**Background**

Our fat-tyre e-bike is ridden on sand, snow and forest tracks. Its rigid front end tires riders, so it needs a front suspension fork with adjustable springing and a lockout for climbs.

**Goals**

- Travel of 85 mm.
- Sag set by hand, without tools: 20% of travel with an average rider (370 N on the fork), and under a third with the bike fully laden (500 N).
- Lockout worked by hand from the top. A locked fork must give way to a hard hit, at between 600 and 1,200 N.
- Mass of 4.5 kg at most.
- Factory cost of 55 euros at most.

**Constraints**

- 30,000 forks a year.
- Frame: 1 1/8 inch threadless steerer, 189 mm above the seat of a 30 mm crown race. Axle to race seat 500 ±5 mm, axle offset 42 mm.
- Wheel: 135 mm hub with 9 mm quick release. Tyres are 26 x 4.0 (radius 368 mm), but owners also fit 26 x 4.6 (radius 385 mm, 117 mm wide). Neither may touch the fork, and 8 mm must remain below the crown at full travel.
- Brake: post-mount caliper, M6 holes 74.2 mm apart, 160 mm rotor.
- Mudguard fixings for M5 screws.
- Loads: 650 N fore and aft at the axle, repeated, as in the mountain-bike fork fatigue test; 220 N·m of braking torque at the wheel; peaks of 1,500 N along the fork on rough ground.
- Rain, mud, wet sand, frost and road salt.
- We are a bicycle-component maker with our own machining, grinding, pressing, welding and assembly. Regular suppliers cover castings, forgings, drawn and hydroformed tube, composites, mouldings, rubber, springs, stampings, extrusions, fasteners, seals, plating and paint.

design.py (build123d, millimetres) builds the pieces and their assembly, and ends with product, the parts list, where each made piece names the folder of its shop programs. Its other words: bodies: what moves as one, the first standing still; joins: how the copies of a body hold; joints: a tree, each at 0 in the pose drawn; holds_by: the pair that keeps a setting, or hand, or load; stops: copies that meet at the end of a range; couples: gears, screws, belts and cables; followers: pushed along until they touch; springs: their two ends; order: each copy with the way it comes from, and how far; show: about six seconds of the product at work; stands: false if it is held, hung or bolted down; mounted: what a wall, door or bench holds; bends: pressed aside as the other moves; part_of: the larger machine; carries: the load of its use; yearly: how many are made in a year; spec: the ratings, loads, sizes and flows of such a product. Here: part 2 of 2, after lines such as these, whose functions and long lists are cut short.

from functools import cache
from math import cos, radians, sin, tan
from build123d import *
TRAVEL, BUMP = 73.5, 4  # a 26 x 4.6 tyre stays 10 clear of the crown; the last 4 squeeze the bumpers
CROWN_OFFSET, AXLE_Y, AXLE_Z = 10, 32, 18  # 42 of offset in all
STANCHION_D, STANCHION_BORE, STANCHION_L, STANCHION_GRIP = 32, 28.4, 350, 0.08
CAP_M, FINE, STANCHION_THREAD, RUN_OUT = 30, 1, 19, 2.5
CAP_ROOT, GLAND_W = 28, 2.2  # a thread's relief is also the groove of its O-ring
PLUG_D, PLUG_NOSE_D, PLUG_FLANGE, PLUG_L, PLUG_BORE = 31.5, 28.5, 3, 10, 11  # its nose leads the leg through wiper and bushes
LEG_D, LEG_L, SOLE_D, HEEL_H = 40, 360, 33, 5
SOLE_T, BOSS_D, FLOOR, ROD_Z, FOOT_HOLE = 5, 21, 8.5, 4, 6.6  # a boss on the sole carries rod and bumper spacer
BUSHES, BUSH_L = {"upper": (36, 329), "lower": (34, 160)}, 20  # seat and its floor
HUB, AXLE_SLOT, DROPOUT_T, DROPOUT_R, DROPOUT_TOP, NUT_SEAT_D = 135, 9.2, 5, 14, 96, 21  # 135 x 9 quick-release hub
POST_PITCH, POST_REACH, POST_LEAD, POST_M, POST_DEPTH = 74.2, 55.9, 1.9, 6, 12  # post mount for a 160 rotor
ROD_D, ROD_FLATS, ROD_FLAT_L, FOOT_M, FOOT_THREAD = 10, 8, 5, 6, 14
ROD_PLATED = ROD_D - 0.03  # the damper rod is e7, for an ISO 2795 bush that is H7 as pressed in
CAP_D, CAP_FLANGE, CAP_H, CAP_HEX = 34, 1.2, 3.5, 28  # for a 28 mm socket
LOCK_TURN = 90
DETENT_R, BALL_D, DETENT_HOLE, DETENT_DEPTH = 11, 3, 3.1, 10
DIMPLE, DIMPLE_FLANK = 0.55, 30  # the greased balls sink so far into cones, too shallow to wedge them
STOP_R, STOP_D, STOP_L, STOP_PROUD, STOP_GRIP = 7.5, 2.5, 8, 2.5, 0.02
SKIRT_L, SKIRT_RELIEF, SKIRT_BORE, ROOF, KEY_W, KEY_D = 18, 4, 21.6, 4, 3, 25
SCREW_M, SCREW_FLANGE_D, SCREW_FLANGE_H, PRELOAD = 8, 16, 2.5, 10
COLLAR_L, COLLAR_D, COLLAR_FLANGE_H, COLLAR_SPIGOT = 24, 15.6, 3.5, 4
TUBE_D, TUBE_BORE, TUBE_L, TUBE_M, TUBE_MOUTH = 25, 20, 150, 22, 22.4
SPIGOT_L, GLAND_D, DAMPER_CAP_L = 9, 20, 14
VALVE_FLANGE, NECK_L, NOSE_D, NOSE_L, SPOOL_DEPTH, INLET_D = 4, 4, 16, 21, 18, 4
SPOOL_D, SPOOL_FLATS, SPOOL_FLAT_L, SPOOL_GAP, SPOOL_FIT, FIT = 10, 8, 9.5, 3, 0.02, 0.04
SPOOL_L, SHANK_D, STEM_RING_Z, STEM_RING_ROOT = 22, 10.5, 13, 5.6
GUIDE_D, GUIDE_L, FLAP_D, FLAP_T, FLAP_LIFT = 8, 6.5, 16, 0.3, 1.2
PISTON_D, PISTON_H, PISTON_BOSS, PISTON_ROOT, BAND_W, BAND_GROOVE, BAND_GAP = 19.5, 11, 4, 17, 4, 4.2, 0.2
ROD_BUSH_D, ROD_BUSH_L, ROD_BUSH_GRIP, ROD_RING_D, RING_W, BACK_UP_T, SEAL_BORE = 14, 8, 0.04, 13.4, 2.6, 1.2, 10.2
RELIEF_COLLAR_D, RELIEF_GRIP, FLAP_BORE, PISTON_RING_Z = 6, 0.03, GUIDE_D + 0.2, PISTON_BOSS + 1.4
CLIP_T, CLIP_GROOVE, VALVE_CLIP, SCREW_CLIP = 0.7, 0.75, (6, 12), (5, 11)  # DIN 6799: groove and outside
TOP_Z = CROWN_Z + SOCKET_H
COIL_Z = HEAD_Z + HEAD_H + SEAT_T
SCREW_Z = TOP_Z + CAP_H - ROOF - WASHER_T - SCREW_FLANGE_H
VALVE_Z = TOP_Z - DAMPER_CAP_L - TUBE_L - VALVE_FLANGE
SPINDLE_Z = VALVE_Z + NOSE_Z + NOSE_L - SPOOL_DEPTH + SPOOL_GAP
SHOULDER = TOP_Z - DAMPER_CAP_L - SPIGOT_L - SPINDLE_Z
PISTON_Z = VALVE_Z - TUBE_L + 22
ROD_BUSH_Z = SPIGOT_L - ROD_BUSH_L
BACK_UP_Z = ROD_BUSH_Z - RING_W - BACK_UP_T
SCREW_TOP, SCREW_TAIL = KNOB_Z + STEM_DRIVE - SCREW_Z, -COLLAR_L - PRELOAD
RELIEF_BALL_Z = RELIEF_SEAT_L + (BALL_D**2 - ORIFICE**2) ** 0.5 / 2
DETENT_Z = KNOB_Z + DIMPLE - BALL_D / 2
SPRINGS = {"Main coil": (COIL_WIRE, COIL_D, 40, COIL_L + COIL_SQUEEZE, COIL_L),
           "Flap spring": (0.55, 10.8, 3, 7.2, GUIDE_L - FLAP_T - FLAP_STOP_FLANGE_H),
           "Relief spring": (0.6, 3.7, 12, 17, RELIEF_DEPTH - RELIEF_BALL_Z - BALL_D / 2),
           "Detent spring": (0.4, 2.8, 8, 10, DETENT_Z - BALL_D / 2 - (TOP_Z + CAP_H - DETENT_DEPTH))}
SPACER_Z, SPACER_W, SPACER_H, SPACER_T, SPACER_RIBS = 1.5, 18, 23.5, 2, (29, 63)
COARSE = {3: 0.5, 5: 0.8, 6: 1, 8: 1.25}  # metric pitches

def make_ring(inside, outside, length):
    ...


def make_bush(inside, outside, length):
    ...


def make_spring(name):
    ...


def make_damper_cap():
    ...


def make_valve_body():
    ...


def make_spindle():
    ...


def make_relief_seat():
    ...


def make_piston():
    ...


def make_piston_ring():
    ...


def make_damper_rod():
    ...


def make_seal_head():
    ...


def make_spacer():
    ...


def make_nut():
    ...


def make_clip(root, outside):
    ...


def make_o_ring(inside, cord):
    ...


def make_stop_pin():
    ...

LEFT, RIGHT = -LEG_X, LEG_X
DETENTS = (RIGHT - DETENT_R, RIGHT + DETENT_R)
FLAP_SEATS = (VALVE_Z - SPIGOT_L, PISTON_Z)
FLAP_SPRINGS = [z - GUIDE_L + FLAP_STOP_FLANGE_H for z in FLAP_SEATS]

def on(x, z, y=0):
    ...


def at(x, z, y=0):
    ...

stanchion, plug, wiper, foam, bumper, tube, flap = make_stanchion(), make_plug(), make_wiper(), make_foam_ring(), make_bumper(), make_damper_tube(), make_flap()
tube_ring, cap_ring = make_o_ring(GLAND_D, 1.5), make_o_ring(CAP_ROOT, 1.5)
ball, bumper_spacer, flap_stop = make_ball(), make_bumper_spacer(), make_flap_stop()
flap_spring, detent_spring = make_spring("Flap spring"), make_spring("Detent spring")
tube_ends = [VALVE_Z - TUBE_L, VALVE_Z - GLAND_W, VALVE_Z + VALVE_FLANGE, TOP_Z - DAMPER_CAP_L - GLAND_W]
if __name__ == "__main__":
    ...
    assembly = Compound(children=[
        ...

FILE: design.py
        on(RIGHT, TOP_Z) * make_damper_cap(),  # Damper cap-1
        *[on(x, TOP_Z + CAP_H - DETENT_DEPTH) * detent_spring for x in DETENTS],  # Detent spring
        *[on(x, DETENT_Z) * ball for x in DETENTS],  # Detent ball
        on(RIGHT, TOP_Z + CAP_H + STOP_PROUD - STOP_L, STOP_R) * make_stop_pin(),  # Stop pin-1

        *[on(RIGHT, z) * tube for z in (VALVE_Z - TUBE_L, VALVE_Z + VALVE_FLANGE)],  # Damper tube
        *[on(RIGHT, z + GLAND_W / 2) * tube_ring for z in tube_ends],  # Tube ring
        on(RIGHT, VALVE_Z) * make_valve_body(),  # Valve body-1
        *[on(RIGHT, z - FLAP_T) * flap for z in FLAP_SEATS],  # Check flap
        *[on(RIGHT, z) * flap_spring for z in FLAP_SPRINGS],  # Flap spring
        *[on(RIGHT, z - GUIDE_L) * flap_stop for z in FLAP_SEATS],  # Flap stop
        on(RIGHT, FLAP_SEATS[0] - GUIDE_L - CLIP_T) * make_clip(*VALVE_CLIP),  # Valve clip-1
        on(RIGHT, SPINDLE_Z) * make_spindle(),  # Lock spindle-1
        on(RIGHT, SPINDLE_Z + SHOULDER + STEM_RING_Z + GLAND_W / 2) * make_o_ring(5.5, 1.5),  # Spindle ring-1
        on(RIGHT, SPINDLE_Z) * make_relief_seat(),  # Relief seat-1
        on(RIGHT, SPINDLE_Z + RELIEF_BALL_Z) * ball,  # Relief ball-1
        on(RIGHT, SPINDLE_Z + RELIEF_BALL_Z + BALL_D / 2) * make_spring("Relief spring"),  # Relief spring-1
        on(RIGHT, ROD_Z) * make_damper_rod(),  # Damper rod-1
        on(RIGHT, PISTON_Z) * make_piston(),  # Piston-1
        on(RIGHT, PISTON_Z + PISTON_RING_Z + (BAND_GROOVE - BAND_W) / 2) * make_piston_ring(),  # Piston ring-1
        on(RIGHT, PISTON_Z + PISTON_H) * make_nut(),  # Piston nut-1
        on(RIGHT, VALVE_Z - TUBE_L) * make_seal_head(),  # Seal head-1
        on(RIGHT, VALVE_Z - TUBE_L + BACK_UP_Z) * make_ring(ROD_D, ROD_RING_D, BACK_UP_T),  # Back-up ring-1
        on(RIGHT, VALVE_Z - TUBE_L + ROD_BUSH_Z - RING_W / 2) * make_o_ring(ROD_D, 2),  # Rod ring-1
        on(RIGHT, VALVE_Z - TUBE_L + ROD_BUSH_Z) * make_bush(ROD_PLATED + FIT, ROD_BUSH_D + ROD_BUSH_GRIP, ROD_BUSH_L),  # Rod bush-1
        on(0, SPACER_Z, AXLE_Y) * make_spacer(),  # Shipping spacer-1
    ])


def made(name, material, finish, *threads):
    return name, {"folder": name.lower().replace(" ", "_"), "material": material, "finish": finish, "threads": list(threads)}


def bought(name, what, material, finish, **words):
    return name, {"bought": what, "material": material, "finish": finish, **words}


def thread(male, d, pitch, z0, z1, **words):
    return {"male": male, "d": d, "pitch": pitch, "from": [0, 0, z0], "to": [0, 0, z1], **words}


def put(way, travel, *copies):
    return {"put": list(copies), "from": way, "travel": travel}


def group(name, first, *steps):
    return {"group": name, "steps": [{"put": [first]}, *steps]}


def pair(piece):
    return f"{piece}-1", f"{piece}-2"


def slide(name, carrier, x, z, axis, ends, **words):
    return {"name": name, "type": "slide", "on": carrier, "moves": name, "at": at(x, z), "axis": axis, "range": ends, **words}


def seated(copy, x, z, lower, upper):
    return {"copy": copy, "from": [lower, at(x, z)], "to": [upper, at(x, z + SPRINGS[copy[:-2]][4])]}


UP, DOWN, SIDE = [1, 0, 0], [-1, 0, 0], [0, 1, 0]
ALLOY, NYLON, HEADING = "aluminium 6061-T6", "PA6-GF30", "cold-heading steel C10C"
product = {
    "name": "Fat-bike suspension fork",
    "yearly": 30000,
    "pieces": dict([
        made("Crown", "aluminium 7075-T73", "black paint"),
        made("Steerer", "alloy steel 42CrMo4", "blackened steel"),  # tube bought quenched and tempered to 30 HRC; dark grey phosphate
        made("Stanchion", "alloy steel 42CrMo4", "chrome", thread(False, CAP_M, FINE, 0, STANCHION_THREAD),
             thread(False, CAP_M, FINE, STANCHION_L, STANCHION_L - STANCHION_THREAD)),
        made("Plug", ALLOY, "aluminium", thread(True, CAP_M, FINE, PLUG_L, GLAND_W)),
        made("Lowers", "aluminium A380", "black paint"),
        made("Foam ring", "foam", "grey foam"),
        made("Wiper", "rubber NBR", "black rubber"),
        made("Bumper", "rubber NBR", "black rubber"),
        made("Steerer plug", "rubber NBR", "black rubber"),
        made("Bumper spacer", ALLOY, "aluminium"),
        made("Coil liner", "HDPE", "white plastic"),
        made("Spring rod", HEADING, "zinc steel"),
        made("Spring seat", "acetal (POM)", "white plastic"),
        made("Preload cap", NYLON, "black plastic", thread(True, CAP_M, FINE, -SKIRT_L, -SKIRT_RELIEF)),
        made("Preload screw", HEADING, "zinc steel", thread(True, SCREW_M, COARSE[SCREW_M], SCREW_TAIL, -RUN_OUT, left=True)),
        made("Spring collar", NYLON, "black plastic", thread(False, SCREW_M, COARSE[SCREW_M], 0, COLLAR_L, left=True)),
        made("Preload knob", NYLON, "black plastic"),
        made("Lockout knob", NYLON, "black plastic"),
        made("Damper cap", ALLOY, "black anodised aluminium", thread(True, CAP_M, FINE, -DAMPER_CAP_L, -GLAND_W),
             thread(True, TUBE_M, FINE, -DAMPER_CAP_L - SPIGOT_L, -DAMPER_CAP_L - GLAND_W)),
        made("Damper tube", ALLOY, "aluminium", thread(False, TUBE_M, FINE, GLAND_W, SPIGOT_L + 1),
             thread(False, TUBE_M, FINE, TUBE_L - GLAND_W, TUBE_L - SPIGOT_L - 1)),

        made("Valve body", ALLOY, "aluminium", thread(True, TUBE_M, FINE, -SPIGOT_L, -GLAND_W),
             thread(True, TUBE_M, FINE, VALVE_FLANGE + SPIGOT_L, VALVE_FLANGE + GLAND_W)),
        made("Check flap", "spring steel", "steel"),
        made("Flap stop", "brass C360", "brass"),
        made("Lock spindle", "stainless steel 303", "stainless steel"),
        made("Relief seat", "brass C360", "brass"),
        made("Damper rod", "steel C45", "chrome"),
        made("Piston", ALLOY, "aluminium"),
        made("Seal head", ALLOY, "aluminium", thread(True, TUBE_M, FINE, SPIGOT_L, GLAND_W)),
        made("Shipping spacer", "PP", "black plastic"),
        made("Main coil", "spring steel", "steel"),  # oil-tempered wire; ends ground, shot peened and preset
        *[made(name, "spring steel", "steel") for name in ("Flap spring", "Relief spring")],
        made("Detent spring", "stainless steel 304", "stainless steel"),
        *[bought(f"{which.title()} bush", f"wrapped bush, PTFE on steel, {STANCHION_D}x{seat}x{BUSH_L}", "steel DC01", "steel") for which, (seat, _) in BUSHES.items()],
        bought("Rod bush", "sintered bronze bush ISO 2795 10x14x8", "sintered bronze", "bronze"),
        bought("Piston ring", "split PTFE guide ring 20x17x4", "PTFE", "brown plastic", flexible=True),
        bought("Back-up ring", "PTFE back-up ring 10x13.4x1.2", "PTFE", "white plastic"),
        bought("Thrust washer", "glass-filled PTFE washer 8.2x13x1", "PTFE", "white plastic"),
        # The screws that stand in the weather are A2-70
        bought("Foot screw", "ISO7380 M6x16", "stainless steel 304", "black stainless steel"),
        bought("Knob screw", "ISO7380 M3x6", "stainless steel 304", "black stainless steel"),
        *[(name, {"bought": size}) for name, size in {
            "Piston nut": "ISO7040 M6", "Stop pin": "ISO2338 2.5x8",
            "Screw clip": "DIN6799 5", "Valve clip": "DIN6799 6", "Detent ball": "BALL 3", "Relief ball": "BALL 3",
            "Tube ring": "ORING 20x1.5", "Spindle ring": "ORING 5.5x1.5", "Cap ring": "ORING 28x1.5", "Rod ring": "ORING 10x2",
            "Stem ring": "ORING 6.3x1.2"}.items()],
    ]),

    "bodies": {
        "uppers": ["Crown-1"],
        "lowers": ["Lowers-1", *pair("Upper bush"), *pair("Lower bush"), *pair("Bumper spacer"), *pair("Foam ring"), *pair("Wiper"), *pair("Bumper"), "Bumper-3",
                   *pair("Foot screw"), "Spring rod-1", "Spring seat-1", "Damper rod-1", "Piston-1", "Piston ring-1", "Piston nut-1",
                   "Flap spring-2", "Flap stop-2"],
        "preload": ["Preload screw-1", "Stem ring-1", "Screw clip-1", "Preload knob-1", "Knob screw-1"],
        "collar": ["Spring collar-1"],
        "lockout": ["Lock spindle-1", "Spindle ring-1", "Relief seat-1", "Relief spring-1", "Lockout knob-1", "Knob screw-2"],
        "relief": ["Relief ball-1"],
        "return flap": ["Check flap-1"],
        "piston flap": ["Check flap-2"],
        "detent 1": ["Detent ball-1"],
        "detent 2": ["Detent ball-2"],
        "spacer": ["Shipping spacer-1"]},
    "joins": [
        *[[copy, "Crown-1", "press"] for copy in ("Steerer-1", *pair("Stanchion"))],
        *[[copy, "Lowers-1", "press"] for copy in (*pair("Upper bush"), *pair("Lower bush"))],
        *[[copy, "Lowers-1", "snap"] for copy in pair("Wiper")],
        ["Stop pin-1", "Damper cap-1", "press"], ["Relief seat-1", "Lock spindle-1", "press"], ["Rod bush-1", "Seal head-1", "press"],
        ["Steerer plug-1", "Steerer-1", "press"],
        # The bumpers are stretched over their rods
        ["Bumper-1", "Spring rod-1", "press"], ["Bumper-2", "Damper rod-1", "press"], ["Bumper-3", "Spring rod-1", "press"],
        # The threads carry these (4 Nm on the foot screws), and the glue is a medium thread locker
        ["Foot screw-1", "Spring rod-1", "glue"], ["Foot screw-2", "Damper rod-1", "glue"],
        ["Plug-1", "Stanchion-1", "glue"], ["Plug-2", "Stanchion-2", "glue"]],
    "joints": [
        slide("lowers", "uppers", LEFT, LEG_L, UP, [0, TRAVEL]),  # with the lockout shut, oil blocks this until 520 N open the relief
        # The greased thread is left-handed: clockwise adds preload, and tightens the cap
        {"name": "preload", "type": "hinge", "on": "uppers", "moves": "preload", "at": at(LEFT, TOP_Z), "axis": DOWN,
         "range": [0, 360 * PRELOAD / COARSE[SCREW_M]], "holds_by": ["Preload screw-1", "Thrust washer-1"]},
        slide("collar", "uppers", LEFT, SCREW_Z, DOWN, [0, PRELOAD]),
        {"name": "lockout", "type": "hinge", "on": "uppers", "moves": "lockout", "at": at(RIGHT, TOP_Z), "axis": DOWN,
         "range": [0, LOCK_TURN], "holds_by": ["Detent ball-1", "Lockout knob-1"]},
        slide("relief", "lockout", RIGHT, SPINDLE_Z + RELIEF_BALL_Z, UP, [0, 0.8], holds_by="load"),  # as far as the oil lifts it against its spring
        slide("return flap", "uppers", RIGHT, FLAP_SEATS[0], DOWN, [0, FLAP_LIFT], holds_by="load"),
        slide("piston flap", "lowers", RIGHT, FLAP_SEATS[1], DOWN, [0, FLAP_LIFT], holds_by="load"),
        *[slide(f"detent {n}", "uppers", x, DETENT_Z, UP, [-DIMPLE - 0.1, 0]) for n, x in enumerate(DETENTS, 1)],
        slide("spacer", "lowers", 0, AXLE_Z, DOWN, [0, 40], loose=True)],  # pulled out before the wheel is fitted
    "stops": [{"joint": joint, "at": value, "between": [a, b]} for joint, value, a, b in [
        ("lowers", 0, "Bumper-3", "Plug-1"), ("lowers", TRAVEL, "Bumper-1", "Plug-1"),
        ("collar", 0, "Spring collar-1", "Preload screw-1"), ("collar", PRELOAD, "Spring collar-1", "Screw clip-1"),
        ("lockout", 0, "Lockout knob-1", "Stop pin-1"), ("lockout", LOCK_TURN, "Lockout knob-1", "Stop pin-1"),
        ("relief", 0, "Relief ball-1", "Relief seat-1"),
        ("return flap", 0, "Check flap-1", "Valve body-1"), ("piston flap", 0, "Check flap-2", "Piston-1"),
        ("return flap", FLAP_LIFT, "Check flap-1", "Flap stop-1"), ("piston flap", FLAP_LIFT, "Check flap-2", "Flap stop-2")]],
    "bends": [["Bumper-1", "Plug-1"], ["Bumper-2", "Plug-2"]],
    "couples": [{"follows": "collar", "drive": "preload", "ratio": COARSE[SCREW_M] / 360, "left": True, "between": ["Spring collar-1", "Preload screw-1"]}],
    "followers": [{"joint": f"detent {n}", "between": [f"Detent ball-{n}", "Lockout knob-1"], "toward": 1} for n in (1, 2)],
    "springs": [
        seated("Main coil-1", LEFT, COIL_Z, "lowers", "collar"),
        seated("Flap spring-1", RIGHT, FLAP_SPRINGS[0], "uppers", "return flap"),
        seated("Flap spring-2", RIGHT, FLAP_SPRINGS[1], "lowers", "piston flap"),
        seated("Relief spring-1", RIGHT, SPINDLE_Z + RELIEF_BALL_Z + BALL_D / 2, "relief", "lockout"),
        *[seated(f"Detent spring-{n}", x, TOP_Z + CAP_H - DETENT_DEPTH, "uppers", f"detent {n}") for n, x in enumerate(DETENTS, 1)]],
    # Threaded pieces are screwed along their way in, and 52 ml of oil are pumped free of air before the spindle goes in
    "order": [
        {"put": ["Crown-1"]}, put(DOWN, 240, "Steerer-1"), put(DOWN, 50, *pair("Stanchion")), put(DOWN, 50, "Steerer plug-1"),
        group("seal head", "Seal head-1", put(UP, 15, "Back-up ring-1"), put(UP, 15, "Rod ring-1"), put(UP, 15, "Rod bush-1"), put(UP, 15, "Tube ring-1")),
        group("damper rod", "Damper rod-1", put(UP, 60, "@seal head"), put(UP, 35, "Flap stop-2"), put(UP, 35, "Flap spring-2"), put(UP, 30, "Check flap-2"),
              put(UP, 30, "Piston-1"), put(UP, 25, "Piston ring-1"), put(UP, 20, "Piston nut-1")),
        group("spindle", "Lock spindle-1", put(UP, 35, "Spindle ring-1"), put(DOWN, 30, "Relief spring-1"), put(DOWN, 15, "Relief ball-1"),
              put(DOWN, 15, "Relief seat-1")),
        group("damper cap", "Damper cap-1", put(DOWN, 30, "Cap ring-2"), put(DOWN, 15, "Tube ring-4"), put(UP, 15, "Stop pin-1")),
        group("cartridge", "Valve body-1", put(DOWN, 25, "Tube ring-2"), put(UP, 40, "Tube ring-3"), put(DOWN, 15, "Check flap-1"),
              put(DOWN, 15, "Flap spring-1"), put(DOWN, 15, "Flap stop-1"), put(SIDE, 20, "Valve clip-1"), put(DOWN, 30, "Damper tube-1"),
              put(DOWN, 60, "@damper rod"), put(UP, 45, "Damper tube-2"), put(UP, 150, "@spindle"), put(UP, 45, "@damper cap")),
        put(UP, 510, "@cartridge"), put(DOWN, 160, *pair("Plug")), put(UP, 350, "Coil liner-1"),
        group("spring rod", "Spring rod-1", put(DOWN, 175, "Bumper-3"), put(UP, 20, "Spring seat-1")),
        put(UP, 510, "@spring rod"), put(UP, 370, "Main coil-1"),
        group("preload screw", "Preload screw-1", put(UP, 15, "Thrust washer-1"), put(UP, 15, "Stem ring-1")),
        group("preload cap", "Preload cap-1", put(DOWN, 25, "Cap ring-1"), put(DOWN, 35, "@preload screw"), put(DOWN, 45, "Spring collar-1"),
              put(SIDE, 25, "Screw clip-1")),
        put(UP, 55, "@preload cap"), put(DOWN, 70, *pair("Bumper")), put(DOWN, 60, *pair("Bumper spacer")),
        group("lowers", "Lowers-1", put(UP, 280, *pair("Lower bush")), put(UP, 110, *pair("Upper bush")),
              put(UP, 90, *pair("Foam ring")), put(UP, 85, *pair("Wiper"))),
        put(DOWN, 440, "@lowers"), put(DOWN, 25, *pair("Foot screw")),
        # On the stroking rig the spindle is turned to the middle of its shut range, and the knob goes on against its LOCK stop
        put(UP, 20, *pair("Detent spring")), put(UP, 15, *pair("Detent ball")), put(UP, 15, "Preload knob-1", "Lockout knob-1"),
        put(UP, 15, *pair("Knob screw")), put(DOWN, 40, "Shipping spacer-1")],
    "show": [{"move": {"spacer": 40}, "seconds": 0.6}, {"move": {"lowers": TRAVEL}, "seconds": 1}, {"move": {"lowers": 0}, "seconds": 1},
             {"move": {"preload": 720}, "seconds": 1.2}, {"move": {"lowers": 50}, "seconds": 0.6}, {"move": {"lowers": 0}, "seconds": 0.8},
             {"move": {"lockout": LOCK_TURN}, "seconds": 0.8}],
    "stands": False, "mounted": ["Steerer-1"], "part_of": "fat-tyre e-bike",
    "carries": [{"on": ["Lowers-1"], "newtons": 500, "way": UP}],
    "spec": {"size": [720, 226, None], "grams": 4100, "mates": [["Lowers-1", "M6"], ["Lowers-1", f"holes {POST_PITCH}"]],
             "work": [{"drive": "preload", "by": "hand", "out": "collar", "travel": PRELOAD, "newtons": 270}],
             "loads": [{"on": "Lowers-1", "newtons": 650, "way": [0, 0, 1], "at": at(-HUB / 2 - 3, AXLE_Z + 5, AXLE_Y)},  # the fatigue load of a mountain fork
                       {"joint": "preload", "newton_metres": 1.2}, {"joint": "lockout", "newton_metres": 1.8},  # a hand against the stops
                       {"in": "Damper tube-1", "bar": 150}],  # a hard hit with the fork locked
             "flows": [{"of": "oil", "bar": 60, "in": at(RIGHT, VALVE_Z - 40), "out": at(RIGHT + 7.5, VALVE_Z + 80),
                        "open": {"lockout": 0}, "shut": {"lockout": LOCK_TURN}, "bore": 2}]},
}
